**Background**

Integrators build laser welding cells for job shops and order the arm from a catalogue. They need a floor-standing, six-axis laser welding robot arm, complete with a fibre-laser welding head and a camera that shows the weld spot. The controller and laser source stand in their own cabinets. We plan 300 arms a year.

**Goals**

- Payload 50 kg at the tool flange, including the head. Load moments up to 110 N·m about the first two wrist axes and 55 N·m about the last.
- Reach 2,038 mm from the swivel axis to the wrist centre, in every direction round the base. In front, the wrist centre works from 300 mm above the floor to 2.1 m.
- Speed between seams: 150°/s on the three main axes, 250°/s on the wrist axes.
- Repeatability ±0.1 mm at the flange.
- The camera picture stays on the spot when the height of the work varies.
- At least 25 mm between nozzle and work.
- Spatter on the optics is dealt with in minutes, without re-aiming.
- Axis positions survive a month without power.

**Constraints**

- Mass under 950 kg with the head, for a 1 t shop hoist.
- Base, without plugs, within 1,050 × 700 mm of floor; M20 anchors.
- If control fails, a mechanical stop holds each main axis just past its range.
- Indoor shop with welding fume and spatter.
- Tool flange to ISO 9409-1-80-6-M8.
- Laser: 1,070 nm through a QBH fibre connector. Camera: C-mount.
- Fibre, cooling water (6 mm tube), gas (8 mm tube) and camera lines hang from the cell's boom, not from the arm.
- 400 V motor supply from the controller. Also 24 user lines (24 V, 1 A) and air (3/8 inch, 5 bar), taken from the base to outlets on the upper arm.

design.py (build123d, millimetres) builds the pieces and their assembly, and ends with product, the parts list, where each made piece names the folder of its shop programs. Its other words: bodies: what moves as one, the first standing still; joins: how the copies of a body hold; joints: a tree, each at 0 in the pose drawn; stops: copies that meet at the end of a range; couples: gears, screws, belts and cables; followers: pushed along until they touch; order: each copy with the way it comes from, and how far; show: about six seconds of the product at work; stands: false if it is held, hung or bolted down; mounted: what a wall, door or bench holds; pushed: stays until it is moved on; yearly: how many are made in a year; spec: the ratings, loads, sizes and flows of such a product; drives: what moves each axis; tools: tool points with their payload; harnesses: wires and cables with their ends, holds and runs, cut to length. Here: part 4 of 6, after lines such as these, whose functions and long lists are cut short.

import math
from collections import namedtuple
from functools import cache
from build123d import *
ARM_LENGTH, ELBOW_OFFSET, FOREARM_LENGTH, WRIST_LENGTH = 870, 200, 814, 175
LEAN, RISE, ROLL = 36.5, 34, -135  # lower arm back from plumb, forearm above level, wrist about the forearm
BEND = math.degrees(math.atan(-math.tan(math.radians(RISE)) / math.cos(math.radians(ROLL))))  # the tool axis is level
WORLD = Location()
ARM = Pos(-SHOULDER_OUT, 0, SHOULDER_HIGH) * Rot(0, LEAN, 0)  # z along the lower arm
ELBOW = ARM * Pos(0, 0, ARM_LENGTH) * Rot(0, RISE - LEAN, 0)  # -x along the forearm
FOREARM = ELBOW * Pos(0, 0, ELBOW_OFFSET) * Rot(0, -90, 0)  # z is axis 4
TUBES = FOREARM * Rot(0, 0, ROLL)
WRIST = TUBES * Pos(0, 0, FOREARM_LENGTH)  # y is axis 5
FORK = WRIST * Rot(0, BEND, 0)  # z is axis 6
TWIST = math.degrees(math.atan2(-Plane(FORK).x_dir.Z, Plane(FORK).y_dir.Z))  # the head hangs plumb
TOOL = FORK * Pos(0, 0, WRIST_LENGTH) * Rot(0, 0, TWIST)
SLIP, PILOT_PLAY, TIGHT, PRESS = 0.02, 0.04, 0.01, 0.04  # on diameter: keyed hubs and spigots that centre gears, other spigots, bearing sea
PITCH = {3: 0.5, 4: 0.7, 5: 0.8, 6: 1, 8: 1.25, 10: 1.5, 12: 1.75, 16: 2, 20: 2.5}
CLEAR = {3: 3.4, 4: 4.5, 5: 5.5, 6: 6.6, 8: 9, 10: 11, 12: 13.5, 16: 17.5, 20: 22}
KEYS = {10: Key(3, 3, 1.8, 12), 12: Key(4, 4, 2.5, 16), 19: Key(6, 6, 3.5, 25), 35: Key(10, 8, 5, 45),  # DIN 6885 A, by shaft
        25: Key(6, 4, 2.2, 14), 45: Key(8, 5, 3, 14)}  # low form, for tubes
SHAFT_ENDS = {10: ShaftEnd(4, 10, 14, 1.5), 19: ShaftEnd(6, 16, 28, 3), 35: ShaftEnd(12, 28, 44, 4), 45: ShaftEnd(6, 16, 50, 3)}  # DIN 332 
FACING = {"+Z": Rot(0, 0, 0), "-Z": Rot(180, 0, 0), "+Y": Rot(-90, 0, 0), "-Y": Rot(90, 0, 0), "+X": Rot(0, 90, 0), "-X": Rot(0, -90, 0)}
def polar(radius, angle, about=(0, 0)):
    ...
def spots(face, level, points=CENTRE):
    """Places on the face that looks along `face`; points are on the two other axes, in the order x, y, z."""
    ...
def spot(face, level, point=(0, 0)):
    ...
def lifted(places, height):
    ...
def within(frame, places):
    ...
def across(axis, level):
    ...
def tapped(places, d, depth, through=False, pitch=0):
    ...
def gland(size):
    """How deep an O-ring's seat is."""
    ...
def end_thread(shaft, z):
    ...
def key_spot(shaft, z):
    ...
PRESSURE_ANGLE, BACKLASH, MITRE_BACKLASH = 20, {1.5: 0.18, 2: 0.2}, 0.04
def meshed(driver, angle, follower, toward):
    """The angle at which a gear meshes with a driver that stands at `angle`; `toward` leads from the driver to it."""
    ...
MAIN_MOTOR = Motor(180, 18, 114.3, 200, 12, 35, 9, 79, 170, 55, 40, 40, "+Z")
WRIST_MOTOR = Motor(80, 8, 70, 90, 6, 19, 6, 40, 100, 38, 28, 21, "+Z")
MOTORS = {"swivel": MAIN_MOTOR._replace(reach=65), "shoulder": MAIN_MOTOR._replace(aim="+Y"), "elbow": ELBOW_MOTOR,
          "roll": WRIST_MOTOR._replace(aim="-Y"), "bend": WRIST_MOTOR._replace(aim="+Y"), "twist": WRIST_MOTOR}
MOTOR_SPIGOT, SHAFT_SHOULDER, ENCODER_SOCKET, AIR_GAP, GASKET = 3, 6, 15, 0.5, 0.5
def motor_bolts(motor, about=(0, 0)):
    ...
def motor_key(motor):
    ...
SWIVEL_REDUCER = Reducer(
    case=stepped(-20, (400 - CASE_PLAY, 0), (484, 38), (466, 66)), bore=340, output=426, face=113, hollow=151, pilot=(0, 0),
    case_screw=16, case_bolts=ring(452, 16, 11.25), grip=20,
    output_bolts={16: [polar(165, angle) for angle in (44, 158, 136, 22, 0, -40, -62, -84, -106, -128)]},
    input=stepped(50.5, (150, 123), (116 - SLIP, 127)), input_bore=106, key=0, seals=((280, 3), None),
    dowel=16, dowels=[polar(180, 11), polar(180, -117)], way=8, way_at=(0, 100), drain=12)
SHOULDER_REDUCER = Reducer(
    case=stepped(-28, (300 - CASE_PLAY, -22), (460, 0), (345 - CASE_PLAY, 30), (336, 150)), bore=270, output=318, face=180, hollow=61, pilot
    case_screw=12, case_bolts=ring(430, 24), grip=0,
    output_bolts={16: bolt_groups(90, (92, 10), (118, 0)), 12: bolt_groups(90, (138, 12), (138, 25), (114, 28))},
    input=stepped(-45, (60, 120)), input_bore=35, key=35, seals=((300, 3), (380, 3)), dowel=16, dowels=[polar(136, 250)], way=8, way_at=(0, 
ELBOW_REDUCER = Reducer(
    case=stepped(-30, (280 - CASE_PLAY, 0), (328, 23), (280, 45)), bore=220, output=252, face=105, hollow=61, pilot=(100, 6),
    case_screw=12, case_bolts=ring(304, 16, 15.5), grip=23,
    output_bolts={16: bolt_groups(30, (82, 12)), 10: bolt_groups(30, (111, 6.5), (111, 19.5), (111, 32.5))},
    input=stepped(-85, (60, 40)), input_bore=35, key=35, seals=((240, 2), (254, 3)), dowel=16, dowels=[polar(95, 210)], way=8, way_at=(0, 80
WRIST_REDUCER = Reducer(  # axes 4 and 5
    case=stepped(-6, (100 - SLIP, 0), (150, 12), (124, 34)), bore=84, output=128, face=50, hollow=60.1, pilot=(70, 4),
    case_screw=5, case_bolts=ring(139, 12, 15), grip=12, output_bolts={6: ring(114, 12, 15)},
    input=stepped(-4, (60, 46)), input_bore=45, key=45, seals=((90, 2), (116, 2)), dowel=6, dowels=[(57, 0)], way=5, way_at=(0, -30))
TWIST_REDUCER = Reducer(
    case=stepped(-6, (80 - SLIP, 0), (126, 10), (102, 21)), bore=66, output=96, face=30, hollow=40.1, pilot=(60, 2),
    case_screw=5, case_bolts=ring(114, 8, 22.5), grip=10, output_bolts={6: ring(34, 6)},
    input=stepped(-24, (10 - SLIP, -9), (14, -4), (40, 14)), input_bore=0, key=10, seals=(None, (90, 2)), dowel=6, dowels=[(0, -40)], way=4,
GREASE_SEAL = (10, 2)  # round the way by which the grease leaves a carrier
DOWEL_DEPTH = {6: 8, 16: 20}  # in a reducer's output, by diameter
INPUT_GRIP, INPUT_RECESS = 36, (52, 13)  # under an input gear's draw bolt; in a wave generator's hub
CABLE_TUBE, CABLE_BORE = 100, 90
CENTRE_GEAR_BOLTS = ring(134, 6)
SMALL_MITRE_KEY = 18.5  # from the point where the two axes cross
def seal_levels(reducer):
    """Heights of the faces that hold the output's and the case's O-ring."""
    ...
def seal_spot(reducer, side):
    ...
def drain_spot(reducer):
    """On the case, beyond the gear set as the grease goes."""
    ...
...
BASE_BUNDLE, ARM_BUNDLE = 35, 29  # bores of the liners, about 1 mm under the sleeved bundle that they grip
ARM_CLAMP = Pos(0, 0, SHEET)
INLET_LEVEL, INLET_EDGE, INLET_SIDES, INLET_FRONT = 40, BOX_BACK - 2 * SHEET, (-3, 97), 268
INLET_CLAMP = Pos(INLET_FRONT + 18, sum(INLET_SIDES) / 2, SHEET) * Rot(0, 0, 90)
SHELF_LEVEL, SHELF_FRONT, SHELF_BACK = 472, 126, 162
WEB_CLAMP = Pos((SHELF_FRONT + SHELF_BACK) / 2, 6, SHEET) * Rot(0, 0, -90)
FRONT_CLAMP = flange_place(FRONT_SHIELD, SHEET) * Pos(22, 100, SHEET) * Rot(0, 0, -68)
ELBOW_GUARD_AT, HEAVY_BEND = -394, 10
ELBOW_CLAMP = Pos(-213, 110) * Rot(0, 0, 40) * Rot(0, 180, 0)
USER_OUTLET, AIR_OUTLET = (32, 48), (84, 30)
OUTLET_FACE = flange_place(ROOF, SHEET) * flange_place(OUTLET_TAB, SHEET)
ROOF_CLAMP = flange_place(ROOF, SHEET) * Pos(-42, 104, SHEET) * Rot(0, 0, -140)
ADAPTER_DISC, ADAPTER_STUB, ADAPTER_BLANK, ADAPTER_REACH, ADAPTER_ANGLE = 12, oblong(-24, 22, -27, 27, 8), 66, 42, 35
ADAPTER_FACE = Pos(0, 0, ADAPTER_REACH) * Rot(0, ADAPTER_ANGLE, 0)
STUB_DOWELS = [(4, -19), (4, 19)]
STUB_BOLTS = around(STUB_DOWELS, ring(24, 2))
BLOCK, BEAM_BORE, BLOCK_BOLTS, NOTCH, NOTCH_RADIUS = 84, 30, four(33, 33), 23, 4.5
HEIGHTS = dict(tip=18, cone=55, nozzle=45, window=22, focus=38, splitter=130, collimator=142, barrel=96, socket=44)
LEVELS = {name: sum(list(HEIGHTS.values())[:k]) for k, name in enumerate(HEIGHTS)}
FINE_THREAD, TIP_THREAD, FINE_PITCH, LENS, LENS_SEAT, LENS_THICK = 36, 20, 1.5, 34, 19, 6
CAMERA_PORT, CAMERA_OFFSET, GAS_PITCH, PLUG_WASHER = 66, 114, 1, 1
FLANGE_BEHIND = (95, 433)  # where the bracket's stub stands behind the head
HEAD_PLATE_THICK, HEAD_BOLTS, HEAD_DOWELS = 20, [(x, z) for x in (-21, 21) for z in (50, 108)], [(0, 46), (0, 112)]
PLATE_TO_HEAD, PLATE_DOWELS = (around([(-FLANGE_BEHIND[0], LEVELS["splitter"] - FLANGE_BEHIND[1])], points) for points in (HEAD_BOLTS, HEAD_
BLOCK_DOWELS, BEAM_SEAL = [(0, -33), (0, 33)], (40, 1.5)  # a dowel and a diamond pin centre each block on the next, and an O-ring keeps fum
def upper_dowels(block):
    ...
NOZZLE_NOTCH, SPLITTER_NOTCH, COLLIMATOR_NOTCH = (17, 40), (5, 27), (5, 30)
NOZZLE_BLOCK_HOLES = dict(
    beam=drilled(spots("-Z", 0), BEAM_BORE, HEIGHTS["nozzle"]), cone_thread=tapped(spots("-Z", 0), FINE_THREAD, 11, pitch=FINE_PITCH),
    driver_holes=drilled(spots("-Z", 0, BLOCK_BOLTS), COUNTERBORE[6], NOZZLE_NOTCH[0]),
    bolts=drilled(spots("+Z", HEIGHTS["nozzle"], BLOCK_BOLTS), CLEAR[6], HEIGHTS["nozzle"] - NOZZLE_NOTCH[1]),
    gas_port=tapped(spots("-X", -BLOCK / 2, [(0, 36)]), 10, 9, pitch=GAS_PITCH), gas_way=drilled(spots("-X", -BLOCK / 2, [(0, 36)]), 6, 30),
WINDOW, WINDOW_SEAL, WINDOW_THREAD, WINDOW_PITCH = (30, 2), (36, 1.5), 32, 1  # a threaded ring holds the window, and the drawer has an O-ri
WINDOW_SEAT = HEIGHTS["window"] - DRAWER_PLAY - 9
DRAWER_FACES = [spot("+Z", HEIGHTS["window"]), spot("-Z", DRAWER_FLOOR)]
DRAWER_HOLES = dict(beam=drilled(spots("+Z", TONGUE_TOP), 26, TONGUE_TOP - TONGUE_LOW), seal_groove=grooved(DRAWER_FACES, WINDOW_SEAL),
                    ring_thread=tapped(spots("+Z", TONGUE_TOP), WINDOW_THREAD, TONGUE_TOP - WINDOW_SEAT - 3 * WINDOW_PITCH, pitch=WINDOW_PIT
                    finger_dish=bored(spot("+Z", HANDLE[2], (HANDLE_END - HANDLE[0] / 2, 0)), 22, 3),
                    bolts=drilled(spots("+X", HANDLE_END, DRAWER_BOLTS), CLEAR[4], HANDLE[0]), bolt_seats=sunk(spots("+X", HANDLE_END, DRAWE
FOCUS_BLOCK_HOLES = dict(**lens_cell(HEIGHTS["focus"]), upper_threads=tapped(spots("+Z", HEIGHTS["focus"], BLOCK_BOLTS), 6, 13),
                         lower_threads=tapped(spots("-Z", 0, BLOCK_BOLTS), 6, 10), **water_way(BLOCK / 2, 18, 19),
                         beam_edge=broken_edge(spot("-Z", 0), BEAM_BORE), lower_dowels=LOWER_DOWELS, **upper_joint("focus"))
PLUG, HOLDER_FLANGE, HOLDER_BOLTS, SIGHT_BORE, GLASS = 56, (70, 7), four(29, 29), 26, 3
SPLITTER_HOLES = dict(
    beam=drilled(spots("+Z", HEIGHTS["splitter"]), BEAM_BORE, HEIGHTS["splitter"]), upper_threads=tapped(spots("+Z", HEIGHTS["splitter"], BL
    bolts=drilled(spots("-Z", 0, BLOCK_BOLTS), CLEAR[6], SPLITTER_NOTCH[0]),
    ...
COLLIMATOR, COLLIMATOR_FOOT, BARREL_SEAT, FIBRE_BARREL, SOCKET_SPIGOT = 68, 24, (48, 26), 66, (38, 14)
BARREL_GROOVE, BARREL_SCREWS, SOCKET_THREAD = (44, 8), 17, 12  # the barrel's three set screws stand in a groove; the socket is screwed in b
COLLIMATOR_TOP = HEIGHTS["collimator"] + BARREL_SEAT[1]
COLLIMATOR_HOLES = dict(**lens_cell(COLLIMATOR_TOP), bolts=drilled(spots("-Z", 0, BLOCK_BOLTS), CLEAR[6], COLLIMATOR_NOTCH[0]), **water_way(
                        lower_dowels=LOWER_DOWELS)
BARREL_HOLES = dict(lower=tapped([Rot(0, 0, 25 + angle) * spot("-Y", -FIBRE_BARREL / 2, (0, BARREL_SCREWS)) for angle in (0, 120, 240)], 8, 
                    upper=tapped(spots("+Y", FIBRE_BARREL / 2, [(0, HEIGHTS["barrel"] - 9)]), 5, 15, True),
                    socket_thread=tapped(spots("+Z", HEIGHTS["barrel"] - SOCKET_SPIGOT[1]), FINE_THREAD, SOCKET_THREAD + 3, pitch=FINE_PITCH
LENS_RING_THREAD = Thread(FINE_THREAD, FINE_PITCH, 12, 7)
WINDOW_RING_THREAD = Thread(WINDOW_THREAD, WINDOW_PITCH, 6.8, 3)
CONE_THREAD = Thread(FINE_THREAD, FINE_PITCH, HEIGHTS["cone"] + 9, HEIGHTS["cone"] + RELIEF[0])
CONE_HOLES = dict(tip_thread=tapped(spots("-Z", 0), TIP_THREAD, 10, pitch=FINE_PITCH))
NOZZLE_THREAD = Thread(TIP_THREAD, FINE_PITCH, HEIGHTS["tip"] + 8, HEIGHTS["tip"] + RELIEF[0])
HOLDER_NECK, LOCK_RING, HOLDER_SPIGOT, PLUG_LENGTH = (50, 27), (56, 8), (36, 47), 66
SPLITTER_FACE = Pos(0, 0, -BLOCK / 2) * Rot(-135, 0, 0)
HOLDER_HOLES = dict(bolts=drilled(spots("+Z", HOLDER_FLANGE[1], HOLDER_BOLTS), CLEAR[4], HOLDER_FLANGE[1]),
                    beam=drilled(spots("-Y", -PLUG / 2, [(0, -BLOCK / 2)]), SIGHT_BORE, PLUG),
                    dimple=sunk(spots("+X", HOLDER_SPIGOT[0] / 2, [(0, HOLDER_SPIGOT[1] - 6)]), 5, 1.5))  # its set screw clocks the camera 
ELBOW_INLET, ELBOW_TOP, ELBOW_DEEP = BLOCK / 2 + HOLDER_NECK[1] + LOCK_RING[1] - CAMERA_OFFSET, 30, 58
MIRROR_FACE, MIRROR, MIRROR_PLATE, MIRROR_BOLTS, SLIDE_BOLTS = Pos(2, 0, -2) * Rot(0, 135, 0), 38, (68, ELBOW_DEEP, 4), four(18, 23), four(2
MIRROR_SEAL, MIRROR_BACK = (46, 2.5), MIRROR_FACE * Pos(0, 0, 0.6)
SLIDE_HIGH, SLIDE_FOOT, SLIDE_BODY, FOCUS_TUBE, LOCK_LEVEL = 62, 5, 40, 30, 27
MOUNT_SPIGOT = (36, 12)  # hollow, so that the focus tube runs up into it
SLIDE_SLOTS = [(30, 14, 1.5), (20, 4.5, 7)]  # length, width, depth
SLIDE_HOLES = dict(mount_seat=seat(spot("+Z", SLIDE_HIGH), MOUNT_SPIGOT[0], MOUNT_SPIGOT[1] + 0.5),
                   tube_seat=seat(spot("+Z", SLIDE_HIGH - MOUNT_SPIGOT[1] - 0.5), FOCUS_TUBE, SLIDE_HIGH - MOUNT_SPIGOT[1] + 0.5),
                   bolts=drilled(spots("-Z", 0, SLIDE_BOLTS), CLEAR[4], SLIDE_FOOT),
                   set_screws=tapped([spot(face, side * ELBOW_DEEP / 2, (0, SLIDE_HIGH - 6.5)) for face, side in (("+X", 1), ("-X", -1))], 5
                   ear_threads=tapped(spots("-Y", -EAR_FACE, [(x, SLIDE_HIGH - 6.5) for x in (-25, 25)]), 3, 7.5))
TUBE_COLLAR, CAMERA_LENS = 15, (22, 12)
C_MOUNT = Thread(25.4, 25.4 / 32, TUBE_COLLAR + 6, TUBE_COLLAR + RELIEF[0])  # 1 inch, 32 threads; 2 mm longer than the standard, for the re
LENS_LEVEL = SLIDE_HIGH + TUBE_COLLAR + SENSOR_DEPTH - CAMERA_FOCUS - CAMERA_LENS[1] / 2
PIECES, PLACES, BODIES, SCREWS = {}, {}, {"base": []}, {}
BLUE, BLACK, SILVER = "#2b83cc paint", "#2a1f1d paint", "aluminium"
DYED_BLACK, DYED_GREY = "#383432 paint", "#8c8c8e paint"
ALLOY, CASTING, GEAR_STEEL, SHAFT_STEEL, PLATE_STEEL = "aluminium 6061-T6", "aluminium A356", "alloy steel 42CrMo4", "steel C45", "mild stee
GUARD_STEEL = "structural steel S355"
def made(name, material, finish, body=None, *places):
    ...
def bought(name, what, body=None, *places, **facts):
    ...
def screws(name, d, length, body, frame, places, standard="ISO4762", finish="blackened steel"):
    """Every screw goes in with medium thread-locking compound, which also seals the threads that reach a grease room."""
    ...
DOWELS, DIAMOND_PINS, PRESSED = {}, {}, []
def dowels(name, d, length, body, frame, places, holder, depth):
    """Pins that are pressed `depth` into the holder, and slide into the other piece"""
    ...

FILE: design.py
def diamond_pin(name, d, length, body, frame, where, beside, holder, depth):
    """It clocks a piece that the spigot or round dowel `beside` it locates. A relieved side faces that, so that their distance may stray"""
    DIAMOND_PINS[name] = (d, length, depth)
    x, y, _ = (where.inverse() * beside).position
    bought(name, f"diamond dowel pin {d} x {length}, hardened and ground, shank r6, {depth} long", body, frame * where * Pos(0, 0, -depth) * Rot(0, 0, math.degrees(math.atan2(y, x))),
           material="steel", finish="steel")
    PRESSED.append((f"{name}-{len(PLACES[name])}", holder))


def dowel_pair(name, d, length, body, frame, places, holder, depth):
    dowels(f"{name} dowel", d, length, body, frame, places[:1], holder, depth)
    diamond_pin(f"{name} diamond pin", d, length, body, frame, places[1], places[0], holder, depth)


def threads_of(*features):
    return [{"male": False, "d": holes.d, "pitch": holes.pitch, "from": where.position, "to": (where * Pos(0, 0, -holes.depth)).position}
            for holes in features for where in holes.places]


def stud(d, pitch, start, end, male=True):
    return [{"male": male, "d": d, "pitch": pitch, "from": [0, 0, start], "to": [0, 0, end]}]


def bearing(name, number, housing, shaft, *places):
    d, outside, width = BEARINGS[number]
    for part, body, share in (("outer", housing, 0.65), ("inner", shaft, 0.35)):
        facts = {} if d <= 25 and number != 6701 else dict(material="bearing steel 100Cr6", finish="steel", grams=round(share * 0.0043 * (outside ** 2 - d ** 2) * width))
        bought(f"{name} {part}", f"ball bearing {number}-2RS, {d} x {outside} x {width}" if facts else f"BEARING {number}", body, *places, **facts)


SPACERS = {}  # bore, outside, width


def spacer(name, size, body, frame, *levels):
    """Rings between a hub and a bearing's inner ring: they pass the thrust on, and their width sets a mitre pair's mesh"""
    SPACERS[name] = size
    bought(name, "ground spacer ring {} x {} x {}".format(*size), body, *[frame * Pos(0, 0, z) for z in levels], material="steel", finish="steel")


def make_spacer(name):
    bore, outside, width = SPACERS[name]
    return make_round(outside, width, bore + 0.1)


def o_ring(name, size, body, *places):
    """Each place is on the face into which the ring's seat is sunk."""
    bought(name, "ORING {}x{}".format(*size), body, *lifted(places, -gland(size) / 2), material="rubber NBR")


def key(name, shaft, body, frame, z):
    size = KEYS[shaft]
    bought(name, f"parallel key DIN 6885 A {size.width} x {size.height} x {size.length}", body, frame * key_spot(shaft, z), material=SHAFT_STEEL, finish="steel")


def set_screw(name, d, length, body, frame, shaft, z):
    screws(name, d, length, body, frame, [spot("+Y", (shaft - SLIP) / 2 + length, (0, z))], "ISO4026")


def draw_bolt(name, shaft, length, body, face):
    """A bolt in the end of a shaft, and its washer on the face of the hub"""
    end = SHAFT_ENDS[shaft]
    bought(f"{name} washer", f"hardened shaft end washer {CLEAR[end.screw]} x {end.washer} x {end.thick}", body, face, material="steel", finish="blackened steel")
    screws(f"{name} bolt", end.screw, length, body, face, spots("+Z", end.thick), "ISO4017")


def make_end_washer(shaft):
    end = SHAFT_ENDS[shaft]
    return make_round(end.washer, end.thick, CLEAR[end.screw])


Drive = namedtuple("Drive", "watts torque amps motor_kg reducer gearing ratio spurs reducer_kg efficiency speed bears")  # bears: N m of the reducer, steady and peak
WRIST_SPURS = WHEEL_TEETH.count / WRIST_PINION_COUNT
# A motor gives its rated torque up to its rated speed and less above it: top speed is for the moves between seams.
DRIVES = {  # each ratio is as seen from the link that carries the reducer's input
    "swivel": Drive(4400, 28.4, 16, 23, SWIVEL_REDUCER, "hollow cycloidal reducer, gear set 320C", 34.6, CENTRE_TEETH.count / PINION_TEETH.count, 88, 0.8, 150, (3136, 7840)),
    "shoulder": Drive(4400, 28.4, 16, 23, SHOULDER_REDUCER, "cycloidal reducer, gear set 700N", 142.4, 1, 115, 0.85, 150, (7000, 17500)),
    "elbow": Drive(2900, 18.6, 12, 19, ELBOW_REDUCER, "cycloidal reducer, gear set 320E", 141, 1, 46, 0.85, 150, (3136, 7840)),
    "roll": Drive(750, 2.39, 2.5, 3.2, WRIST_REDUCER, "hollow strain wave reducer, gear set 32", 80, WRIST_SPURS, 3.6, 0.7, 250, (217, 395)),
    "bend": Drive(750, 2.39, 2.5, 3.2, WRIST_REDUCER, "hollow strain wave reducer, gear set 32", 80, WRIST_SPURS, 3.6, 0.67, 250, (217, 395)),
    "twist": Drive(750, 2.39, 2.5, 3.2, TWIST_REDUCER, "strain wave reducer with input shaft, gear set 25", 80, WRIST_SPURS, 1.9, 0.55, 250, (113, 178))}
MOTOR_AT, MOTOR_GASKETS = {}, {}
GASKET_PAPER = "card"  # oil-proof gasket paper


def motor(axis, body, frame, phase=0.0):
    """A motor with its gasket, screws and key, on the face `frame`; gives the place of its shaft."""
    frame = frame * Pos(0, 0, -GASKET)
    size, drive, name, shaft = MOTORS[axis], DRIVES[axis], axis.title(), frame * Rot(0, 0, phase)
    gasket, rpm = ("Main motor gasket", 4000) if size.side == MAIN_MOTOR.side else ("Wrist motor gasket", 6000)
    made(gasket, GASKET_PAPER, "grey", body, frame)
    MOTOR_GASKETS[axis] = f"{gasket}-{len(PLACES[gasket])}"
    what = f"AC servo motor 400 V {drive.watts} W {drive.torque} N m, to {rpm} rpm, with shaft seal, 24 V holding brake and absolute encoder, {axis} axis"
    MOTOR_AT[axis] = frame
    for part, on, where, share, finish in (("stator", body, frame, 520, BLACK), ("rotor", f"{axis} rotor", shaft, 280, "steel"),
                                           ("brake", body, frame * Pos(0, 0, -size.stator), 170, BLACK),
                                           ("encoder", body, frame * Pos(0, 0, -size.stator - size.brake), 30, "black plastic")):
        bought(f"{name} {part}", what, on, where, material="steel", finish=finish, grams=round(share * drive.motor_kg))
    PIECES[f"{name} rotor"]["threads"] = threads_of(end_thread(size.shaft, size.reach))
    screws(f"{name} motor screw", size.screw, {12: 40, 6: 20}[size.screw], body, frame, spots("-Z", -size.flange, motor_bolts(size)))
    key(f"{name} motor key", size.shaft, f"{axis} rotor", shaft, motor_key(size))
    return shaft


def reducer(axis, case, output, driver):
    """Each of the three parts is (body, place)."""
    drive, name = DRIVES[axis], axis.title()
    size, what = drive.reducer, f"{drive.gearing}, {drive.ratio}:1, with output bearing and seal, {axis} axis"
    holes = [tapped(spots("+Z", size.face + size.pilot[1] * (size is TWIST_REDUCER), points), d, 2 * d + 1) for d, points in size.output_bolts.items()]
    bought(f"{name} reducer case", what, *case, material="steel", finish=BLUE, grams=round(400 * drive.reducer_kg))
    bought(f"{name} reducer output", what, *output, material="steel", finish=BLUE if axis in ("swivel", "twist") else "steel", grams=round(570 * drive.reducer_kg), threads=threads_of(*holes))
    bought(f"{name} reducer input", what, *driver, material="steel", finish="steel")
    pins, depth = spots("+Z", size.face, size.dowels), DOWEL_DEPTH[size.dowel]
    if size is SWIVEL_REDUCER:
        dowel_pair(name, size.dowel, 2 * depth, *output, pins, f"{name} reducer output", depth)
    else:
        diamond_pin(f"{name} dowel", size.dowel, 80 if size is SHOULDER_REDUCER else 2 * depth, *output, *pins, WORLD, f"{name} reducer output", depth)
    if size.drain:
        PIECES[f"{name} reducer case"]["threads"] = threads_of(drain_port(size))
        vent(case[0], case[1] * drain_spot(size))
    for side, (part, (body, frame)) in enumerate((("output", output), ("case", case))):
        if size.seals[side]:
            bought(f"{name} {part} O-ring", "ORING {}x{}".format(*size.seals[side]), body, frame * seal_spot(size, side), material="rubber NBR")


def shaft_end(axis):
    """Where the motor's shaft ends in its reducer's input gear."""
    return (PLACES[f"{axis.title()} reducer input"][0].inverse() * MOTOR_AT[axis]).position.Z + MOTORS[axis].reach


def input_bolt(axis):
    screws("Input gear bolt", SHAFT_ENDS[MAIN_MOTOR.shaft].screw, 60, f"{axis} rotor", PLACES[f"{axis.title()} reducer input"][0], spots("+Z", shaft_end(axis) + INPUT_GRIP))


def bolted_gear(name, gear, bolt, body, frame):
    made(name, GEAR_STEEL, "steel", body, frame)
    draw_bolt(name, gear.bore, bolt, body, frame * Pos(0, 0, gear.length - gear.recess))


def mitre_gear(name, mitre, body, frame):
    bought(name, f"hardened and ground mitre gear, module {mitre.module}, {mitre.count} teeth, backlash {MITRE_BACKLASH}, bore {mitre.bore} with keyway", body, frame,
           material=GEAR_STEEL, finish="blackened steel", threads=threads_of(tapped([mitre_screw(mitre)], mitre.screw, (mitre.hub - mitre.bore) / 2)))
    set_screw(f"{name} set screw", mitre.screw, mitre.screw + 1, body, frame, mitre.bore, mitre.back - mitre.screw)


def nipple(body, *places):
    bought("Grease nipple", "grease nipple DIN 71412 A M10x1", body, *places, material="steel", finish="brass", threads=stud(GREASE_THREAD, GREASE_PITCH, 0, -GREASE_REACH))


def vent(body, *places):
    screws("Vent plug", VENT, VENT, body, WORLD, places, "ISO4026", BLUE)


def stop_buffer(name, buffer, body, *places):
    bought(name, f"urethane buffer {buffer.d} x {buffer.high} with M{buffer.stud} stud", body, *places, material="rubber", finish="black rubber",
           threads=stud(buffer.stud, PITCH[buffer.stud], 0, -buffer.reach))


def stop_pads(name, pad, body, frame, places, wall):
    bought(name, "urethane block buffer {} x {} x {} with two M6 steel inserts".format(*pad), body, *within(frame, places), material="rubber", finish="black rubber",
           threads=threads_of(PAD_THREADS))
    screws("Buffer screw", PAD_THREADS.d, 35, body, frame, pad_holes(places, wall).places)


def wave_spring(name, number, body, bearing_at):
    """It lies between a floating outer ring and the floor of its seat, and preloads both bearings of that shaft"""
    bought(name, "bearing preload wave washer {} x {} x {}, {} high free, {} fitted at {} N".format(*WAVE_SPRINGS[number]), body, bearing_at * Pos(0, 0, BEARINGS[number][2]),
           material="spring steel", finish="blackened steel", flexible=True)


LINERS = []


def clamp(body, frame, bore=ARM_BUNDLE):
    name = "Arm clamp liner" if bore == ARM_BUNDLE else "Base clamp liner"
    bought(name, f"slit rubber cable bush {bore} x {BUNDLE}", body, frame * Pos(0, 0, BUNDLE / 2) * FACING["+Y"], **RUBBER)
    LINERS.append(f"{name}-{len(PLACES[name])}")
    made("Harness clamp", "steel DC01", "zinc steel", body, frame)
    screws("Clamp screw", CLAMP_SCREW, STRAP + SHEET, body, frame, spots("+Z", STRAP, CLAMP_BOLTS), "ISO4017", "zinc steel")


def user_ports(body, socket, air, sheet):
    bought("User socket", "circular socket 28-pin 125 V 4 A with cap", body, socket, material="aluminium", finish=BLACK, grams=70)
    screws("User socket screw", 4, 8, body, socket, spots("+Z", 4, USER_BOLTS))
    bought("Air union", "bulkhead union Rc 3/8 to 10 mm tube", body, air, material="brass", finish=BLUE, grams=60, threads=stud(20, 1, 0, -AIR_TAIL) + stud(*AIR_THREAD, 14, 2, False))
    bought("Union nut", "lock nut M20x1", body, air * Pos(0, 0, -sheet - 5), material="brass", finish="brass", threads=stud(20, 1, 0, 5, False))


RUBBER = dict(material="rubber NBR", finish="black rubber")

# Base
made("Base", "cast iron", BLUE, "base", WORLD)
bought("Floor washer", "ISO7089 M20", "base", *spots("+Z", FOOT_THICK - WASHER_SEAT, FLOOR_BOLTS))
bought("Anchor stud", f"ROD M20x{ANCHOR_HIGH}", "base", *spots("+Z", ANCHOR_HIGH, FLOOR_BOLTS), finish="zinc steel")
bought("Anchor nut", "ISO4032 M20", "base", *spots("+Z", FOOT_THICK - WASHER_SEAT + 3, FLOOR_BOLTS), finish="zinc steel")
made("Pawl block", GUARD_STEEL, BLACK, "base", PAWL_SEAT)
screws("Pawl block screw", 12, 90, "base", PAWL_SEAT, lifted(PAWL_BLOCK_HOLES["bolt_seats"].places, -PAWL_BLOCK_HOLES["bolt_seats"].depth))
stop_pads("Swivel buffer", SWIVEL_PAD, "base", PAWL_SEAT, SWIVEL_BUFFERS, PAWL_BLOCK_END)
PAWL = PAWL_SEAT * Location(across("X", -PAWL_WIDE / 2))
made("Stop pawl", GUARD_STEEL, "zinc steel", "pawl", PAWL)
dowels("Pawl pin", PAWL_PIN, PAWL_BLOCK_WIDE, "pawl", PAWL, PAWL_HOLES["pins"].places, "Stop pawl", (PAWL_BLOCK_WIDE + PAWL_WIDE) / 2)
made("Glide disc", "acetal (POM)", "white plastic", "base", Pos(0, 0, BASE_FLOOR))
bought("Glide disc washer", "large washer ISO 7093 6.4", "base", *spots("+Z", BASE_FLOOR + GLIDE_THICK, GLIDE_BOLTS), material="steel", finish="zinc steel")
screws("Glide disc screw", 6, 16, "base", WORLD, lifted(PLACES["Glide disc washer"], GLIDE_WASHER[1]))
screws("Box screw", 8, BOX_WALL, "base", WORLD, [BOX_SCREW], "ISO4017", "zinc steel")
made("Connector plate", PLATE_STEEL, BLUE, "base", BACK_PLATE)
screws("Plate screw", 6, 12, "base", BACK_PLATE, spots("+Z", PLATE_THICK, PLATE_BOLTS), finish=BLUE)
for name, what, inlet, grams in (
        ("Power socket", "size 24 B, six modules of three 40 A and four 10 A crimp contacts 830 V, leading earth contact", POWER_INLET, 420),
        ("Encoder socket", "size 10 B, 42 crimp contacts 250 V 10 A", ENCODER_INLET, 200)):
    bought(name, f"heavy-duty bulkhead socket, {what}", "base", BACK_PLATE * spot("+Z", PLATE_THICK, inlet.at), material="aluminium", finish="grey paint", grams=grams)
screws("Socket screw", 4, 8, "base", BACK_PLATE, spots("+Z", PLATE_THICK + 4, bulkhead_bolts(POWER_INLET, ENCODER_INLET)))
user_ports("base", *within(BACK_PLATE, spots("+Z", PLATE_THICK, [USER_INLET, AIR_INLET])), PLATE_THICK)
EARTH = BACK_PLATE * spot("-Z", 0, EARTH_BAR_AT)
bought("Earth bar", f"brass earth bar, {EARTH_WAYS} screw terminals to 10 mm2", "base", EARTH, material="brass", finish="brass")
screws("Earth bar screw", 4, 16, "base", EARTH, spots("+Z", EARTH_BAR[2], EARTH_BAR_BOLTS), finish="zinc steel")
bought("Earth lock washer", "serrated lock washer DIN 6798 A 6.4", "base", INNER_EARTH, material="spring steel", finish="zinc steel")
screws("Earth screw", 6, 12, "base", INNER_EARTH, spots("+Z", EARTH_WASHER + 1), finish="zinc steel")
bought("Earth bolt washer", "serrated lock washer DIN 6798 A 8.4", "base", spot("+Z", FOOT_THICK, OUTER_EARTH), material="spring steel", finish="zinc steel")
screws("Earth bolt", 8, 16, "base", WORLD, spots("+Z", FOOT_THICK + EARTH_WASHER, [OUTER_EARTH]), "ISO4017", "zinc steel")  # for the cell's second protective conductor
bought("Board spacer", "hexagon spacer M3 x 10, male and female", "base", *within(BACK_PLATE, spots("-Z", 0, BOARD_POSTS)), material="brass", finish="brass",
       threads=stud(3, PITCH[3], 0, -4) + stud(3, PITCH[3], BOARD_SPACER, BOARD_SPACER - 6, False))
BOARD = BACK_PLATE * spot("-Z", -BOARD_SPACER, BOARD_AT)
made("Battery board", "FR4", "green", "base", BOARD)
screws("Board screw", 3, 6, "base", BOARD, spots("+Z", BOARD_THICK, BOARD_BOLTS))

# Axis 1
reducer("swivel", ("base", SWIVEL), ("turret", SWIVEL), ("centre gear", SWIVEL))
PIECES["Swivel reducer input"]["threads"] = threads_of(tapped(spots("+Z", SWIVEL_REDUCER.input[1][1], CENTRE_GEAR_BOLTS), 6, 13))
CENTRE_GEAR = SWIVEL * Pos(0, 0, SWIVEL_REDUCER.input[1][1])
CABLE_TUBE_AT = SWIVEL * Pos(0, 0, SWIVEL_REDUCER.case[0][1] + 1)
made("Cable tube", PLATE_STEEL, "blackened steel", "turret", CABLE_TUBE_AT)
bought("Tube bush", f"push-in conduit bush for a bore of {CABLE_BORE}", "turret", *[CABLE_TUBE_AT * spot(*end) for end in zip(("-Z", "+Z"), CABLE_TUBE_ENDS)],
       material="PA6", finish="black plastic")
made("Centre gear", GEAR_STEEL, "steel", "centre gear", CENTRE_GEAR)
screws("Centre gear screw", 6, 25, "centre gear", CENTRE_GEAR, lifted(CENTRE_GEAR_HOLES["bolt_seats"].places, -CENTRE_GEAR_HOLES["bolt_seats"].depth))
bearing("Centre gear bearing", 6824, "turret", "centre gear", Pos(0, 0, TURRET_LOW + GEAR_ROOM_HIGH))
screws("Swivel case screw", 16, 45, "base", SWIVEL, spots("+Z", SWIVEL_REDUCER.grip, SWIVEL_REDUCER.case_bolts), finish=BLUE)
made("Turret", "ductile iron", BLUE, "turret", WORLD)
bought("Tube seal", "lip seal {} x {} x {}".format(*TUBE_SEAL), "turret", TURRET_HOLES["cable_way"].places[0], **RUBBER)
screws("Turret screw", 16, 60, "turret", WORLD, spots("+Z", TURRET_SCREW_SEAT, SWIVEL_REDUCER.output_bolts[16]), finish=BLUE)
nipple("turret", TURRET_GREASE)
SWIVEL_SHAFT = motor("swivel", "turret", spot("-Z", SWIVEL_MOTOR_FACE, SWIVEL_MOTOR_AT), -meshed(CENTRE_TEETH.count, 0, PINION_TEETH.count, 90))
bolted_gear("Swivel pinion", SWIVEL_PINION, 30, "swivel rotor", SWIVEL_SHAFT * Pos(0, 0, MAIN_MOTOR.collar))

# Axis 2
SHOULDER = spot("-Y", RING_BACK, SHOULDER_AT)
MOTOR_PLATE_AT = spot("+Y", RING_BACK - seal_levels(SHOULDER_REDUCER)[1], SHOULDER_AT)
reducer("shoulder", ("turret", SHOULDER), ("lower arm", ARM * spot("-Y", RING_BACK)), ("shoulder rotor", SHOULDER))
made("Motor plate", "cast iron", BLUE, "turret", MOTOR_PLATE_AT)
screws("Shoulder case screw", 12, 60, "turret", MOTOR_PLATE_AT, lifted(MOTOR_PLATE_HOLES["bolt_seats"].places, -1), finish=BLUE)
nipple("turret", MOTOR_PLATE_AT * MOTOR_PLATE_GREASE)  # the nipple on the arm is taken out as its vent
motor("shoulder", "turret", SHOULDER * Pos(0, 0, seal_levels(SHOULDER_REDUCER)[1] - MOTOR_PLATE_HIGH) * Rot(0, 0, -90), 90)
input_bolt("shoulder")
made("Lower arm", "ductile iron", BLUE, "lower arm", ARM)
for name, hub in zip(("Shoulder", "Elbow"), ARM_HUBS):
    for d, points in hub.reducer.output_bolts.items():
        screws(f"{name} hub screw M{d}", d, 70 if d == 16 else 65, "lower arm", ARM, spots("-Y", ARM_SEAT - ARM_GRIP[d], around([(0, hub.z)], points)), finish=BLUE)
nipple("lower arm", ARM * ARM_GREASE)
vent("lower arm", ARM * ARM_VENT)
o_ring("Grease way O-ring", GREASE_SEAL, "lower arm", *within(ARM, ARM_HOLES["shoulder_grease_seal"].places + ARM_HOLES["elbow_grease_seal"].places))
stop_buffer("Shoulder buffer", SHOULDER_BUFFER, "lower arm", *within(ARM, ARM_BUFFERS))

# Axis 3
ELBOW_CASE = ELBOW * spot("-Y", ELBOW_SEAT)
reducer("elbow", ("upper arm", ELBOW_CASE), ("lower arm", ARM * spot("-Y", ELBOW_SEAT, (0, ARM_LENGTH))), ("elbow rotor", ELBOW_CASE))
made("Elbow housing", CASTING, BLUE, "upper arm", ELBOW)
screws("Elbow case screw", 12, 45, "upper arm", ELBOW_CASE, spots("+Z", ELBOW_REDUCER.grip, [p for p in ELBOW_REDUCER.case_bolts if p not in SECTOR_BOLTS]))
SECTOR = ELBOW_CASE * Pos(0, 0, ELBOW_REDUCER.grip)
made("Stop sector", GUARD_STEEL, BLACK, "upper arm", SECTOR)
screws("Sector screw", 12, 60, "upper arm", SECTOR, spots("+Z", SECTOR_GRIP, SECTOR_BOLTS))
dowel_pair("Sector", SECTOR_DOWEL, 2 * SECTOR_FOOT, "upper arm", SECTOR, spots("+Z", 0, SECTOR_DOWELS), "Elbow reducer case", SECTOR_FOOT)

stop_pads("Elbow buffer", ELBOW_PAD, "upper arm", SECTOR, SECTOR_BUFFERS, SECTOR_EAR)
motor("elbow", "upper arm", ELBOW * spot("-Y", ELBOW_MOTOR_FACE))
input_bolt("elbow")
nipple("upper arm", *within(ELBOW, HOUSING_GREASE))
vent("upper arm", ELBOW * HOUSING_VENT)
stop_buffer("Stop pad", REST_BUFFER, "upper arm", ELBOW * REST_PAD)  # the folded arm rests with it on the shipping brace

# Forearm, with the drives of axes 4 to 6
made("Forearm", CASTING, BLUE, "upper arm", FOREARM)
screws("Forearm screw", 10, 35, "upper arm", FOREARM, FOREARM_HOLES["bolt_seats"].places, finish=BLUE)
o_ring("Forearm O-ring", ROOT_SEAL, "upper arm", FOREARM * Pos(0, 0, HOUSING_FRONT))
diamond_pin("Forearm dowel", 8, 20, "upper arm", ELBOW, *HOUSING_HOLES["forearm_dowel"].places, HOUSING_AXIS, "Elbow housing", 10)
LONG_SHAFTS = {"roll": ("Roll tube", ROLL_TUBE), "bend": ("Bend tube", BEND_TUBE), "twist": ("Twist shaft", TWIST_SHAFT)}
for (axis, (name, shaft)), sockets, bolt in zip(LONG_SHAFTS.items(), (-90, 0, 90), (55, 30, 16)):
    toward, body = 90 - MOTOR_ANGLES[axis], name.lower()
    rotor = motor(axis, "upper arm", FOREARM * Pos(*polar(MOTOR_SPREAD, toward), -HOUSING_BACK) * Rot(0, 0, sockets), meshed(WHEEL_TEETH.count, ROLL, WRIST_PINION_COUNT, toward) - sockets)
    bolted_gear(f"{axis.title()} pinion", PINIONS[axis], bolt, f"{axis} rotor", rotor * Pos(0, 0, WRIST_MOTOR.collar))
    made(f"{axis.title()} wheel", GEAR_STEEL, "steel", body, TUBES * Pos(0, 0, WHEELS_AT[axis]))
    set_screw(f"{axis.title()} wheel set screw", WHEEL_SCREW[0], 8, body, TUBES, WHEELS[axis].bore, WHEELS_AT[axis] + WHEEL_SCREW[1])
    made(name, GEAR_STEEL, "steel", body, TUBES)
    for end, (d, z) in zip(("rear", "front"), shaft.keys):
        key(f"{name} {end} key", d, body, TUBES, z)
bearing("Roll tube bearing", 6009, "upper arm", "roll tube", *within(TUBES, [Pos(0, 0, SNOUT_END), Pos(0, 0, FRONT_BEARING)]))
bearing("Bend tube bearing", 6805, "roll tube", "bend tube", TUBES * Pos(0, 0, WHEELS_AT["roll"]))
bearing("Neck bearing", 6005, "wrist", "bend tube", WRIST * Pos(0, 0, NECK_BEARING))
bearing("Twist shaft bearing", 6801, "bend tube", "twist shaft", *within(TUBES, [Pos(0, 0, WHEELS_AT["bend"]), Pos(0, 0, BEND_TUBE_END - 5)]))
bearing("Steady bearing", 6701, "bend tube", "twist shaft", TUBES * Pos(0, 0, STEADY_AT))
made("Steady spacer", PLATE_STEEL, "steel", "twist shaft", TUBES)
for name, number, body in (("Roll tube", 6009, "upper arm"), ("Bend tube", 6805, "roll tube"), ("Twist shaft", 6801, "bend tube")):
    wave_spring(f"{name} wave spring", number, body, PLACES[f"{name} bearing outer"][0])
spacer("Circlip washer", (45, 54, 1), "roll tube", TUBES, CIRCLIP_AT - 1)
bought("Roll tube circlip", "circlip DIN 471 45 x 1.75", "roll tube", TUBES * Pos(0, 0, CIRCLIP_AT), material="spring steel", finish="blackened steel", flexible=True)
spacer("Roll wheel spacer", (45, 54, 2), "roll tube", TUBES, WHEELS_AT["roll"] + WHEEL_LENGTH)
spacer("Roll reducer spacer", (45, 51, 4 + INPUT_RECESS[1] - CIRCLIP[2]), "roll tube", TUBES, CIRCLIP_AT + CIRCLIP[2])
spacer("Bend wheel spacer", (25, 28.5, 2), "bend tube", TUBES, WHEELS_AT["bend"] + WHEEL_LENGTH)
spacer("Neck spacer", (25, 31, 1), "bend tube", WRIST, NECK_BEARING + BEARINGS[6005][2])
spacer("Twist shaft spacer", (12, 14.5, 2), "twist shaft", TUBES, WHEELS_AT["twist"] + WHEEL_LENGTH, BEND_TUBE_END)

# Axis 4
ROLL_CASE, ROLL_OUTPUT = FOREARM * Pos(0, 0, FOREARM_FACE), TUBES * Pos(0, 0, FOREARM_FACE)
reducer("roll", ("upper arm", ROLL_CASE), ("wrist", ROLL_OUTPUT * NECK_TURN), ("roll tube", ROLL_OUTPUT))
screws("Roll case screw", 5, 25, "upper arm", ROLL_CASE, spots("+Z", WRIST_REDUCER.grip, WRIST_REDUCER.case_bolts), finish=BLUE)
made("Wrist housing", CASTING, BLUE, "wrist", WRIST)
screws("Wrist screw", 6, 25, "wrist", WRIST, spots("+Z", NECK_SEAT + NECK_GRIP, NECK_BOLTS), finish=BLUE)
nipple("wrist", WRIST * NECK_GREASE)
vent("upper arm", FOREARM * FOREARM_VENT)
bought("Nose cap", "sealing cap {} x {}".format(*NOSE_CAP), "wrist", WRIST * Pos(0, 0, NOSE - NOSE_CAP[1]), **RUBBER)

# Axis 5
BEND_CASE, STUB = WRIST * spot("+Y", BEND_SEAT), WRIST * FACING["+Y"] * Rot(0, 0, 180 / LARGE_MITRE.count)
reducer("bend", ("wrist", BEND_CASE), ("fork", FORK * spot("+Y", BEND_SEAT)), ("bend stub", STUB * Pos(0, 0, BEND_SEAT)))
screws("Bend case screw", 5, 20, "wrist", BEND_CASE, spots("+Z", WRIST_REDUCER.grip, WRIST_REDUCER.case_bolts))
made("Bend stub", SHAFT_STEEL, "steel", "bend stub", STUB)
spacer("Stub shim", STUB_SHIM, "bend stub", STUB, STUB_COLLAR)
draw_bolt("Bend stub", 45, 16, "bend stub", STUB * Pos(0, 0, BEND_SEAT + WRIST_REDUCER.input[-1][1]))
for end, (d, z) in zip(("gear", "reducer"), BEND_STUB.keys):
    key(f"Stub {end} key", d, "bend stub", STUB, z)
mitre_gear("Large mitre gear", LARGE_MITRE, "bend tube", WRIST * FACING["-Z"])
mitre_gear("Large mitre gear", LARGE_MITRE, "bend stub", STUB)
made("Wrist fork", CASTING, BLUE, "fork", FORK)
bought("Fork seal", "lip seal {} x {} x {}".format(*FORK_SEAL), "fork", FORK * spot("+Y", FORK_GAP + 3), **RUBBER)
bearing("Support bearing", 6808, "wrist", "fork", WRIST * spot("+Y", SUPPORT_FACE + SUPPORT_SEAL[2]))
bought("Support seal", "lip seal {} x {} x {}".format(*SUPPORT_SEAL), "wrist", WRIST * spot("+Y", SUPPORT_FACE), **RUBBER)
ROUND_COVER = FORK * spot("+Y", FORK_TOP)
made("Round cover", ALLOY, BLUE, "fork", ROUND_COVER)
screws("Cover rim screw", 6, 20, "fork", ROUND_COVER, lifted(ROUND_COVER_HOLES["rim_seats"].places, -5))
screws("Cover hub screw", 6, 16, "fork", ROUND_COVER, lifted(ROUND_COVER_HOLES["output_seats"].places, -5), finish=BLUE)
diamond_pin("Cover dowel", 6, 16, "fork", FORK, *FORK_HOLES["cover_dowel"].places, WORLD, "Wrist fork", 8)
bought("Dowel cap", "sealing cap {} x {}".format(*DOWEL_CAP), "fork", *within(ROUND_COVER, lifted(ROUND_COVER_HOLES["cap_seat"].places, -DOWEL_CAP[1])), **RUBBER)
nipple("fork", ROUND_COVER * spot("+Z", COVER_HIGH))
vent("wrist", WRIST * NECK_VENT)

# Axis 6
mitre_gear("Small mitre gear", SMALL_MITRE, "twist shaft", WRIST * FACING["-Z"])
CROSS_AXES = [FORK * spot("-Y", 0, (0, z)) * Rot(0, 0, 90) for z in (0, CROSS_SPACING)]
CROSS_PHASE, TWIST_INPUT = BEND + 180 / SMALL_MITRE.count, FORK * Rot(0, 0, -BEND)
for body, frame in zip(("first cross shaft", "second cross shaft"), CROSS_AXES):
    shaft = frame * Rot(0, 0, CROSS_PHASE)
    made("Cartridge", SHAFT_STEEL, "steel", "fork", frame)
    screws("Cartridge screw", 4, 12, "fork", frame, CARTRIDGE_HOLES["bolts"].places)
    bearing("Cross bearing", 6001, "fork", body, *[frame * Pos(0, 0, z) for z in CARTRIDGE_BEARINGS])
    made("Cross shaft", GEAR_STEEL, "steel", body, shaft)
    spacer("Cross spacer", (12, 16, 1), body, frame, SMALL_MITRE.back, CARTRIDGE_TOP)
    for d, z in CROSS_SHAFT.keys:
        key("Cross key", d, body, shaft, z)
    mitre_gear("Small mitre gear", SMALL_MITRE, body, shaft)
    bolted_gear("Cross gear", CROSS_GEAR, 10, body, shaft * Pos(0, 0, CROSS_GEAR_AT))
IDLER = FORK * spot("-Y", 0, (0, CROSS_SPACING / 2)) * Rot(0, 0, 90 + meshed(CROSS_TEETH.count, CROSS_PHASE, IDLER_TEETH.count, 0))
made("Idler pin", SHAFT_STEEL, "steel", "fork", IDLER)
made("Idler gear", GEAR_STEEL, "steel", "idler", IDLER * Pos(0, 0, IDLER_AT))
bearing("Idler bearing", 6001, "idler", "fork", IDLER * Pos(0, 0, IDLER_AT))
GEAR_COVER_AT = FORK * CASE_SPOT * Pos(0, 0, GASKET)
made("Cover gasket", GASKET_PAPER, "grey", "fork", FORK * CASE_SPOT)
made("Gear cover", ALLOY, BLUE, "fork", GEAR_COVER_AT)
screws("Gear cover screw", 5, 16, "fork", GEAR_COVER_AT, GEAR_COVER_HOLES["bolts"].places, finish=BLUE)
nipple("fork", GEAR_COVER_AT * GEAR_COVER_GREASE, FORK * FORK_GREASE)
vent("fork", *within(GEAR_COVER_AT, GEAR_COVER_HOLES["vent"].places))
TWIST_CASE = FORK * Pos(0, 0, FORK_FACE)
reducer("twist", ("fork", TWIST_CASE), ("flange", TWIST_CASE * Rot(0, 0, TWIST)), ("twist input", TWIST_INPUT * Pos(0, 0, FORK_FACE)))
key("Twist input key", 10, "twist input", TWIST_INPUT, CROSS_SPACING + SMALL_MITRE_KEY)
mitre_gear("Small mitre gear", SMALL_MITRE, "twist input", TWIST_INPUT * Pos(0, 0, CROSS_SPACING))
screws("Twist case screw", 5, 20, "fork", TWIST_CASE, spots("+Z", TWIST_REDUCER.grip, TWIST_REDUCER.case_bolts), finish=BLUE)
made("Tool flange", SHAFT_STEEL, "brass", "flange", TOOL)
screws("Flange screw", 6, 16, "flange", TOOL, lifted(TOOL_FLANGE_HOLES["bolt_seats"].places, -6))

# Guards and clamps, from the turret outward, and the clamp in the base
SHELF, GUARD_LEVEL = Pos(0, 0, SHELF_LEVEL), Pos(0, 0, GUARD_SEAT)
made("Web bracket", GUARD_STEEL, "zinc steel", "turret", SHELF)
screws("Web screw", 8, 20, "turret", WORLD, spots("+Y", WEB_BACK + SHEET, WEB_BOLTS))
clamp("turret", SHELF * WEB_CLAMP, BASE_BUNDLE)
made("Rear guard", GUARD_STEEL, BLACK, "turret", GUARD_LEVEL)
made("Front guard", GUARD_STEEL, BLACK, "turret", GUARD_LEVEL)
screws("Turret guard screw", 8, 16, "turret", GUARD_LEVEL, spots("+Z", SHEET, FRONT_GUARD_BOLTS + REAR_GUARD_BOLTS))
clamp("turret", GUARD_LEVEL * FRONT_CLAMP)
for frame in within(ARM, spots("-Y", BRACKET_SEAT, [(0, z) for z in BRACKET_LEVELS])):
    made("Harness bracket", GUARD_STEEL, BLACK, "lower arm", frame)
    screws("Bracket screw", 6, 12, "lower arm", frame, spots("+Z", SHEET, BRACKET_BOLTS))
    clamp("lower arm", frame * ARM_CLAMP)
ELBOW_PLATE, TOP_WALL = ELBOW * spot("-Y", ELBOW_GUARD_AT), ELBOW * spot("-Y", HOUSING_SIDE + SHEET)
made("Elbow guard", GUARD_STEEL, "#453836 paint", "upper arm", ELBOW_PLATE)
screws("Elbow guard screw", 8, 16, "upper arm", ELBOW, spots("+Z", GUARD_LUG + HEAVY_SHEET, GUARD_LUG_BOLTS))
clamp("upper arm", ELBOW_PLATE * ELBOW_CLAMP)
made("Top guard", GUARD_STEEL, BLACK, "upper arm", TOP_WALL)
screws("Top guard screw", 8, 16, "upper arm", ELBOW, spots("+Y", HOUSING_SIDE + SHEET, TOP_GUARD_BOLTS))
clamp("upper arm", TOP_WALL * ROOF_CLAMP)
user_ports("upper arm", *within(TOP_WALL * OUTLET_FACE, spots("-Z", 0, [USER_OUTLET, AIR_OUTLET])), SHEET)
INLET = Pos(0, 0, INLET_LEVEL)
made("Inlet bracket", GUARD_STEEL, "zinc steel", "base", INLET)
screws("Inlet bracket screw", 6, 10, "base", BACK_PLATE, spots("+Z", PLATE_THICK, INLET_BRACKET_BOLTS), finish=BLUE)
clamp("base", INLET * INLET_CLAMP, BASE_BUNDLE)

# Welding head
BRACKET = TOOL * ADAPTER_FACE
HEAD = BRACKET * Pos(-FLANGE_BEHIND[0], -FLANGE_BEHIND[1], HEAD_PLATE_THICK + BLOCK / 2) * Rot(-90, 0, 0)
STACK = {name: HEAD * Pos(0, 0, level) for name, level in LEVELS.items()}
HOLDER = STACK["splitter"] * spot("+X", BLOCK / 2, (0, CAMERA_PORT)) * Rot(0, 0, 90)
PERISCOPE = STACK["splitter"] * Pos(CAMERA_OFFSET, 0, CAMERA_PORT)
SLIDE = PERISCOPE * Pos(0, 0, ELBOW_TOP)
EYEPIECE, LENS_CELL = SLIDE * Pos(0, 0, SLIDE_HIGH), SLIDE * Pos(0, 0, LENS_LEVEL)
LENS_SEATS = [STACK["focus"] * Pos(0, 0, HEIGHTS["focus"] - LENS_SEAT), STACK["collimator"] * Pos(0, 0, COLLIMATOR_TOP - LENS_SEAT)]
OPTIC, BRIGHT = dict(material="glass", finish="clear"), "zinc steel"

for name, finish, *places in (
        ("Head adapter", SILVER, TOOL), ("Nozzle cone", DYED_BLACK, STACK["cone"]), ("Nozzle block", SILVER, STACK["nozzle"]),
        ("Window block", SILVER, STACK["window"]), ("Window drawer", SILVER, STACK["window"]), ("Focus block", SILVER, STACK["focus"]),
        ("Splitter block", SILVER, STACK["splitter"]), ("Collimator block", SILVER, STACK["collimator"]), ("Fibre barrel", DYED_GREY, STACK["barrel"]),
        ("Lens ring", DYED_BLACK, *lifted(LENS_SEATS, LENS_THICK)), ("Splitter holder", SILVER, HOLDER),
        ("Spacer ring", DYED_BLACK, HOLDER * Pos(0, 0, HOLDER_NECK[1])), ("Camera elbow", SILVER, PERISCOPE), ("Mirror plate", SILVER, PERISCOPE * MIRROR_BACK),
        ("Focus slide", SILVER, SLIDE), ("Focus tube", DYED_BLACK, LENS_CELL), ("Camera mount", DYED_BLACK, EYEPIECE),
        ("Window ring", DYED_BLACK, STACK["window"] * Pos(0, 0, WINDOW_SEAT + WINDOW[1]))):
    made(name, ALLOY, finish, "flange", *places)
made("Nozzle tip", "brass C360", "nickel", "flange", STACK["tip"])
made("Head plate", PLATE_STEEL, BRIGHT, "flange", BRACKET)
for name, threads in (("Nozzle tip", stud(*NOZZLE_THREAD)), ("Nozzle cone", stud(*CONE_THREAD) + threads_of(CONE_HOLES["tip_thread"])), ("Lens ring", stud(*LENS_RING_THREAD)),
                      ("Nozzle block", threads_of(NOZZLE_BLOCK_HOLES["cone_thread"])), ("Focus block", threads_of(FOCUS_BLOCK_HOLES["ring_thread"])),
                      ("Collimator block", threads_of(COLLIMATOR_HOLES["ring_thread"])), ("Window ring", stud(*WINDOW_RING_THREAD)),
                      ("Window drawer", threads_of(DRAWER_HOLES["ring_thread"]))):
    PIECES[name]["threads"] = threads
diamond_pin("Adapter dowel", 8, 20, "flange", TOOL, spot("+Z", 0, FLANGE_DOWEL), WORLD, "Tool flange", 10)
dowel_pair("Stub", 8, 24, "flange", BRACKET, spots("+Z", 0, STUB_DOWELS), "Head adapter", 12)
dowel_pair("Head", 6, 20, "flange", STACK["splitter"], SPLITTER_HOLES["back_dowels"].places, "Splitter block", 10)
for name in ("nozzle", "window", "focus", "splitter"):
    dowel_pair("Block", 4, 10, "flange", STACK[name], upper_dowels(name).places, f"{name.title()} block", 5)
o_ring("Beam O-ring", BEAM_SEAL, "flange", STACK["window"], STACK["splitter"], STACK["collimator"])
o_ring("Mirror O-ring", MIRROR_SEAL, "flange", PERISCOPE * MIRROR_BACK)
screws("Adapter screw", 8, 25, "flange", TOOL, spots("+Z", ADAPTER_DISC, FLANGE_BOLTS))
screws("Stub screw", 8, 35, "flange", BRACKET, spots("+Z", HEAD_PLATE_THICK, STUB_BOLTS))
screws("Head screw", 6, 30, "flange", BRACKET, spots("-Z", 0, PLATE_TO_HEAD))
screws("Nozzle block screw", 6, 35, "flange", STACK["nozzle"], spots("-Z", NOZZLE_NOTCH[1], BLOCK_BOLTS))
screws("Splitter bolt", 6, 16, "flange", STACK["splitter"], spots("+Z", SPLITTER_NOTCH[0], BLOCK_BOLTS), "ISO4017", BRIGHT)
screws("Collimator bolt", 6, 16, "flange", STACK["collimator"], spots("+Z", COLLIMATOR_NOTCH[0], BLOCK_BOLTS), "ISO4017", BRIGHT)
screws("Drawer screw", 4, 40, "flange", STACK["window"], lifted(DRAWER_HOLES["bolt_seats"].places, -4))
screws("Holder screw", 4, 16, "flange", HOLDER, HOLDER_HOLES["bolts"].places)
screws("Mirror plate screw", 3, 10, "flange", PERISCOPE * MIRROR_BACK, spots("+Z", MIRROR_PLATE[2], MIRROR_BOLTS), finish=BRIGHT)
screws("Slide screw", 4, 10, "flange", SLIDE, spots("+Z", SLIDE_FOOT, SLIDE_BOLTS), finish=BRIGHT)
screws("Focus lock screw", 4, 8, "flange", SLIDE, spots("-Y", SLIDE_SLOTS[0][2] - SLIDE_BODY / 2, [(0, LOCK_LEVEL)]), finish=BRIGHT)
screws("Slide set screw", 5, 12, "flange", SLIDE, lifted(SLIDE_HOLES["set_screws"].places, 12 - (ELBOW_DEEP - MOUNT_SPIGOT[0] + PILOT_PLAY) / 2), "ISO4026")
screws("Slide ear screw", 3, 6, "flange", SLIDE, SLIDE_HOLES["ear_threads"].places)
screws("Camera elbow set screw", 5, 12, "flange", HOLDER, lifted(HOLDER_HOLES["dimple"].places, 12 - HOLDER_HOLES["dimple"].depth), "ISO4026")
screws("Barrel set screw", 8, 10, "flange", STACK["barrel"], lifted(BARREL_HOLES["lower"].places, 10 - (FIBRE_BARREL - BARREL_GROOVE[0]) / 2), "ISO4026")
screws("Fibre socket set screw", 5, 12, "flange", STACK["barrel"], lifted(BARREL_HOLES["upper"].places, 12 - (FIBRE_BARREL - SOCKET_SPIGOT[0] + PILOT_PLAY) / 2), "ISO4026")
# The fibre, the camera's leads and the hoses belong to the laser source, and plug into the head from outside
bought("Fibre socket", "QBH fibre receiver with M36x1.5 mount", "flange", STACK["socket"], material="stainless steel 304", finish="dark grey paint", grams=450,
       threads=stud(FINE_THREAD, FINE_PITCH, 1 - SOCKET_SPIGOT[1], -SOCKET_SPIGOT[1] - SOCKET_THREAD))
bought("Focusing lens", "fused silica lens 34 mm, f 200, coated for 1070 nm", "flange", LENS_SEATS[0], **OPTIC)
bought("Collimating lens", "fused silica lens 34 mm, f 100, coated for 1070 nm", "flange", LENS_SEATS[1] * spot("-Z", LENS_THICK), **OPTIC)  # its flat face to the fibre
bought("Protective window", "fused silica window {} x {}".format(*WINDOW), "flange", STACK["window"] * Pos(0, 0, WINDOW_SEAT), **OPTIC)
o_ring("Drawer O-ring", WINDOW_SEAL, "flange", *within(STACK["window"], DRAWER_FACES))
bought("Dichroic splitter", "dichroic glass 46 x 3, passes 1070 nm, reflects 470 nm", "flange", HOLDER * SPLITTER_FACE, **OPTIC)
bought("Camera mirror", "front surface mirror 38 x 3", "flange", PERISCOPE * MIRROR_BACK * Pos(0, 0, -GLASS), material="glass", finish="chrome")
bought("Camera lens", "mounted doublet f 85 with iris and 470 nm filter, 22 x 12", "flange", LENS_CELL, **OPTIC)
bought("Camera", "CCD camera 12 V 2 W, C-mount", "flange", EYEPIECE * Pos(0, 0, TUBE_COLLAR), material="aluminium", finish="#a3ab98 paint", grams=380, threads=stud(C_MOUNT.d, C_MOUNT.pitch, 0, 8, False))
bought("Gas fitting", "push-in fitting M10x1 to 8 mm tube", "flange", *within(STACK["nozzle"], NOZZLE_BLOCK_HOLES["gas_port"].places),
       material="brass", finish="#2a62d0 plastic", grams=18, threads=stud(10, GAS_PITCH, 0, -6))
for frame, holes in ((STACK["focus"], FOCUS_BLOCK_HOLES), (STACK["collimator"], COLLIMATOR_HOLES)):
    bought("Water fitting", "swivel elbow fitting M6 to 6 mm tube", "flange", *within(frame, holes["water_ports"].places), material="brass", finish="chrome", grams=16, threads=stud(6, PITCH[6], 0, -6))
    bought("Water plug washer", "sealing ring DIN 7603 A 6 x 10", "flange", *within(frame, holes["water_plug"].places), material="aluminium", finish="aluminium")
    screws("Water plug", 6, 8, "flange", frame, lifted(holes["water_plug"].places, PLUG_WASHER), finish="stainless steel")


def copies(name, piece=None):
    piece = piece or (make_dowel(*DOWELS[name]) if name in DOWELS else make_diamond_pin(*DIAMOND_PINS[name]) if name in DIAMOND_PINS else make_screw(*SCREWS[name]))
    return [where * piece for where in PLACES[name]]


if __name__ == "__main__":
    assembly = Compound(children=[
        *copies("Base", make_base()),  # Base
        *copies("Floor washer", make_round(37, 3, 21)),  # Floor washer
        *copies("Anchor stud", make_anchor_stud()),  # Anchor stud
        *copies("Anchor nut", make_nut(20, 30, 18)),  # Anchor nut
        *copies("Pawl block", make_pawl_block()),  # Pawl block
        *copies("Pawl block screw"),  # Pawl block screw
        *copies("Swivel buffer", make_pad(SWIVEL_PAD)),  # Swivel buffer
        *copies("Buffer screw"),  # Buffer screw
        *copies("Pawl pin"),  # Pawl pin
        *copies("Stop pawl", make_stop_pawl()),  # Stop pawl
        *copies("Glide disc", make_glide_disc()),  # Glide disc
        *copies("Glide disc washer", make_round(*GLIDE_WASHER)),  # Glide disc washer
        *copies("Glide disc screw"),  # Glide disc screw
        *copies("Box screw"),  # Box screw
        *copies("Connector plate", make_connector_plate()),  # Connector plate
        *copies("Plate screw"),  # Plate screw
        *copies("Power socket", make_bulkhead_socket(POWER_INLET)),  # Power socket
        *copies("Encoder socket", make_bulkhead_socket(ENCODER_INLET)),  # Encoder socket
        *copies("Socket screw"),  # Socket screw
        *copies("User socket", make_user_socket()),  # User socket
        *copies("User socket screw"),  # User socket screw
        *copies("Air union", make_air_union()),  # Air union
        *copies("Union nut", make_nut(20, 24, 5)),  # Union nut
        *copies("Earth bar", make_earth_bar()),  # Earth bar
        *copies("Earth bar screw"),  # Earth bar screw
        *copies("Earth lock washer", make_round(11, EARTH_WASHER, 6.4)),  # Earth lock washer
        *copies("Earth screw"),  # Earth screw
        *copies("Earth bolt washer", make_round(15, EARTH_WASHER, 8.4)),  # Earth bolt washer
        *copies("Earth bolt"),  # Earth bolt
        *copies("Board spacer", make_board_spacer()),  # Board spacer
        *copies("Battery board", make_battery_board()),  # Battery board
        *copies("Board screw"),  # Board screw
        *copies("Swivel reducer case", make_reducer_case(SWIVEL_REDUCER)),  # Swivel reducer case
        *copies("Swivel reducer output", make_reducer_output(SWIVEL_REDUCER)),  # Swivel reducer output
        *copies("Swivel reducer input", make_reducer_input(SWIVEL_REDUCER)),  # Swivel reducer input
        *copies("Swivel dowel"),  # Swivel dowel
        *copies("Swivel diamond pin"),  # Swivel diamond pin
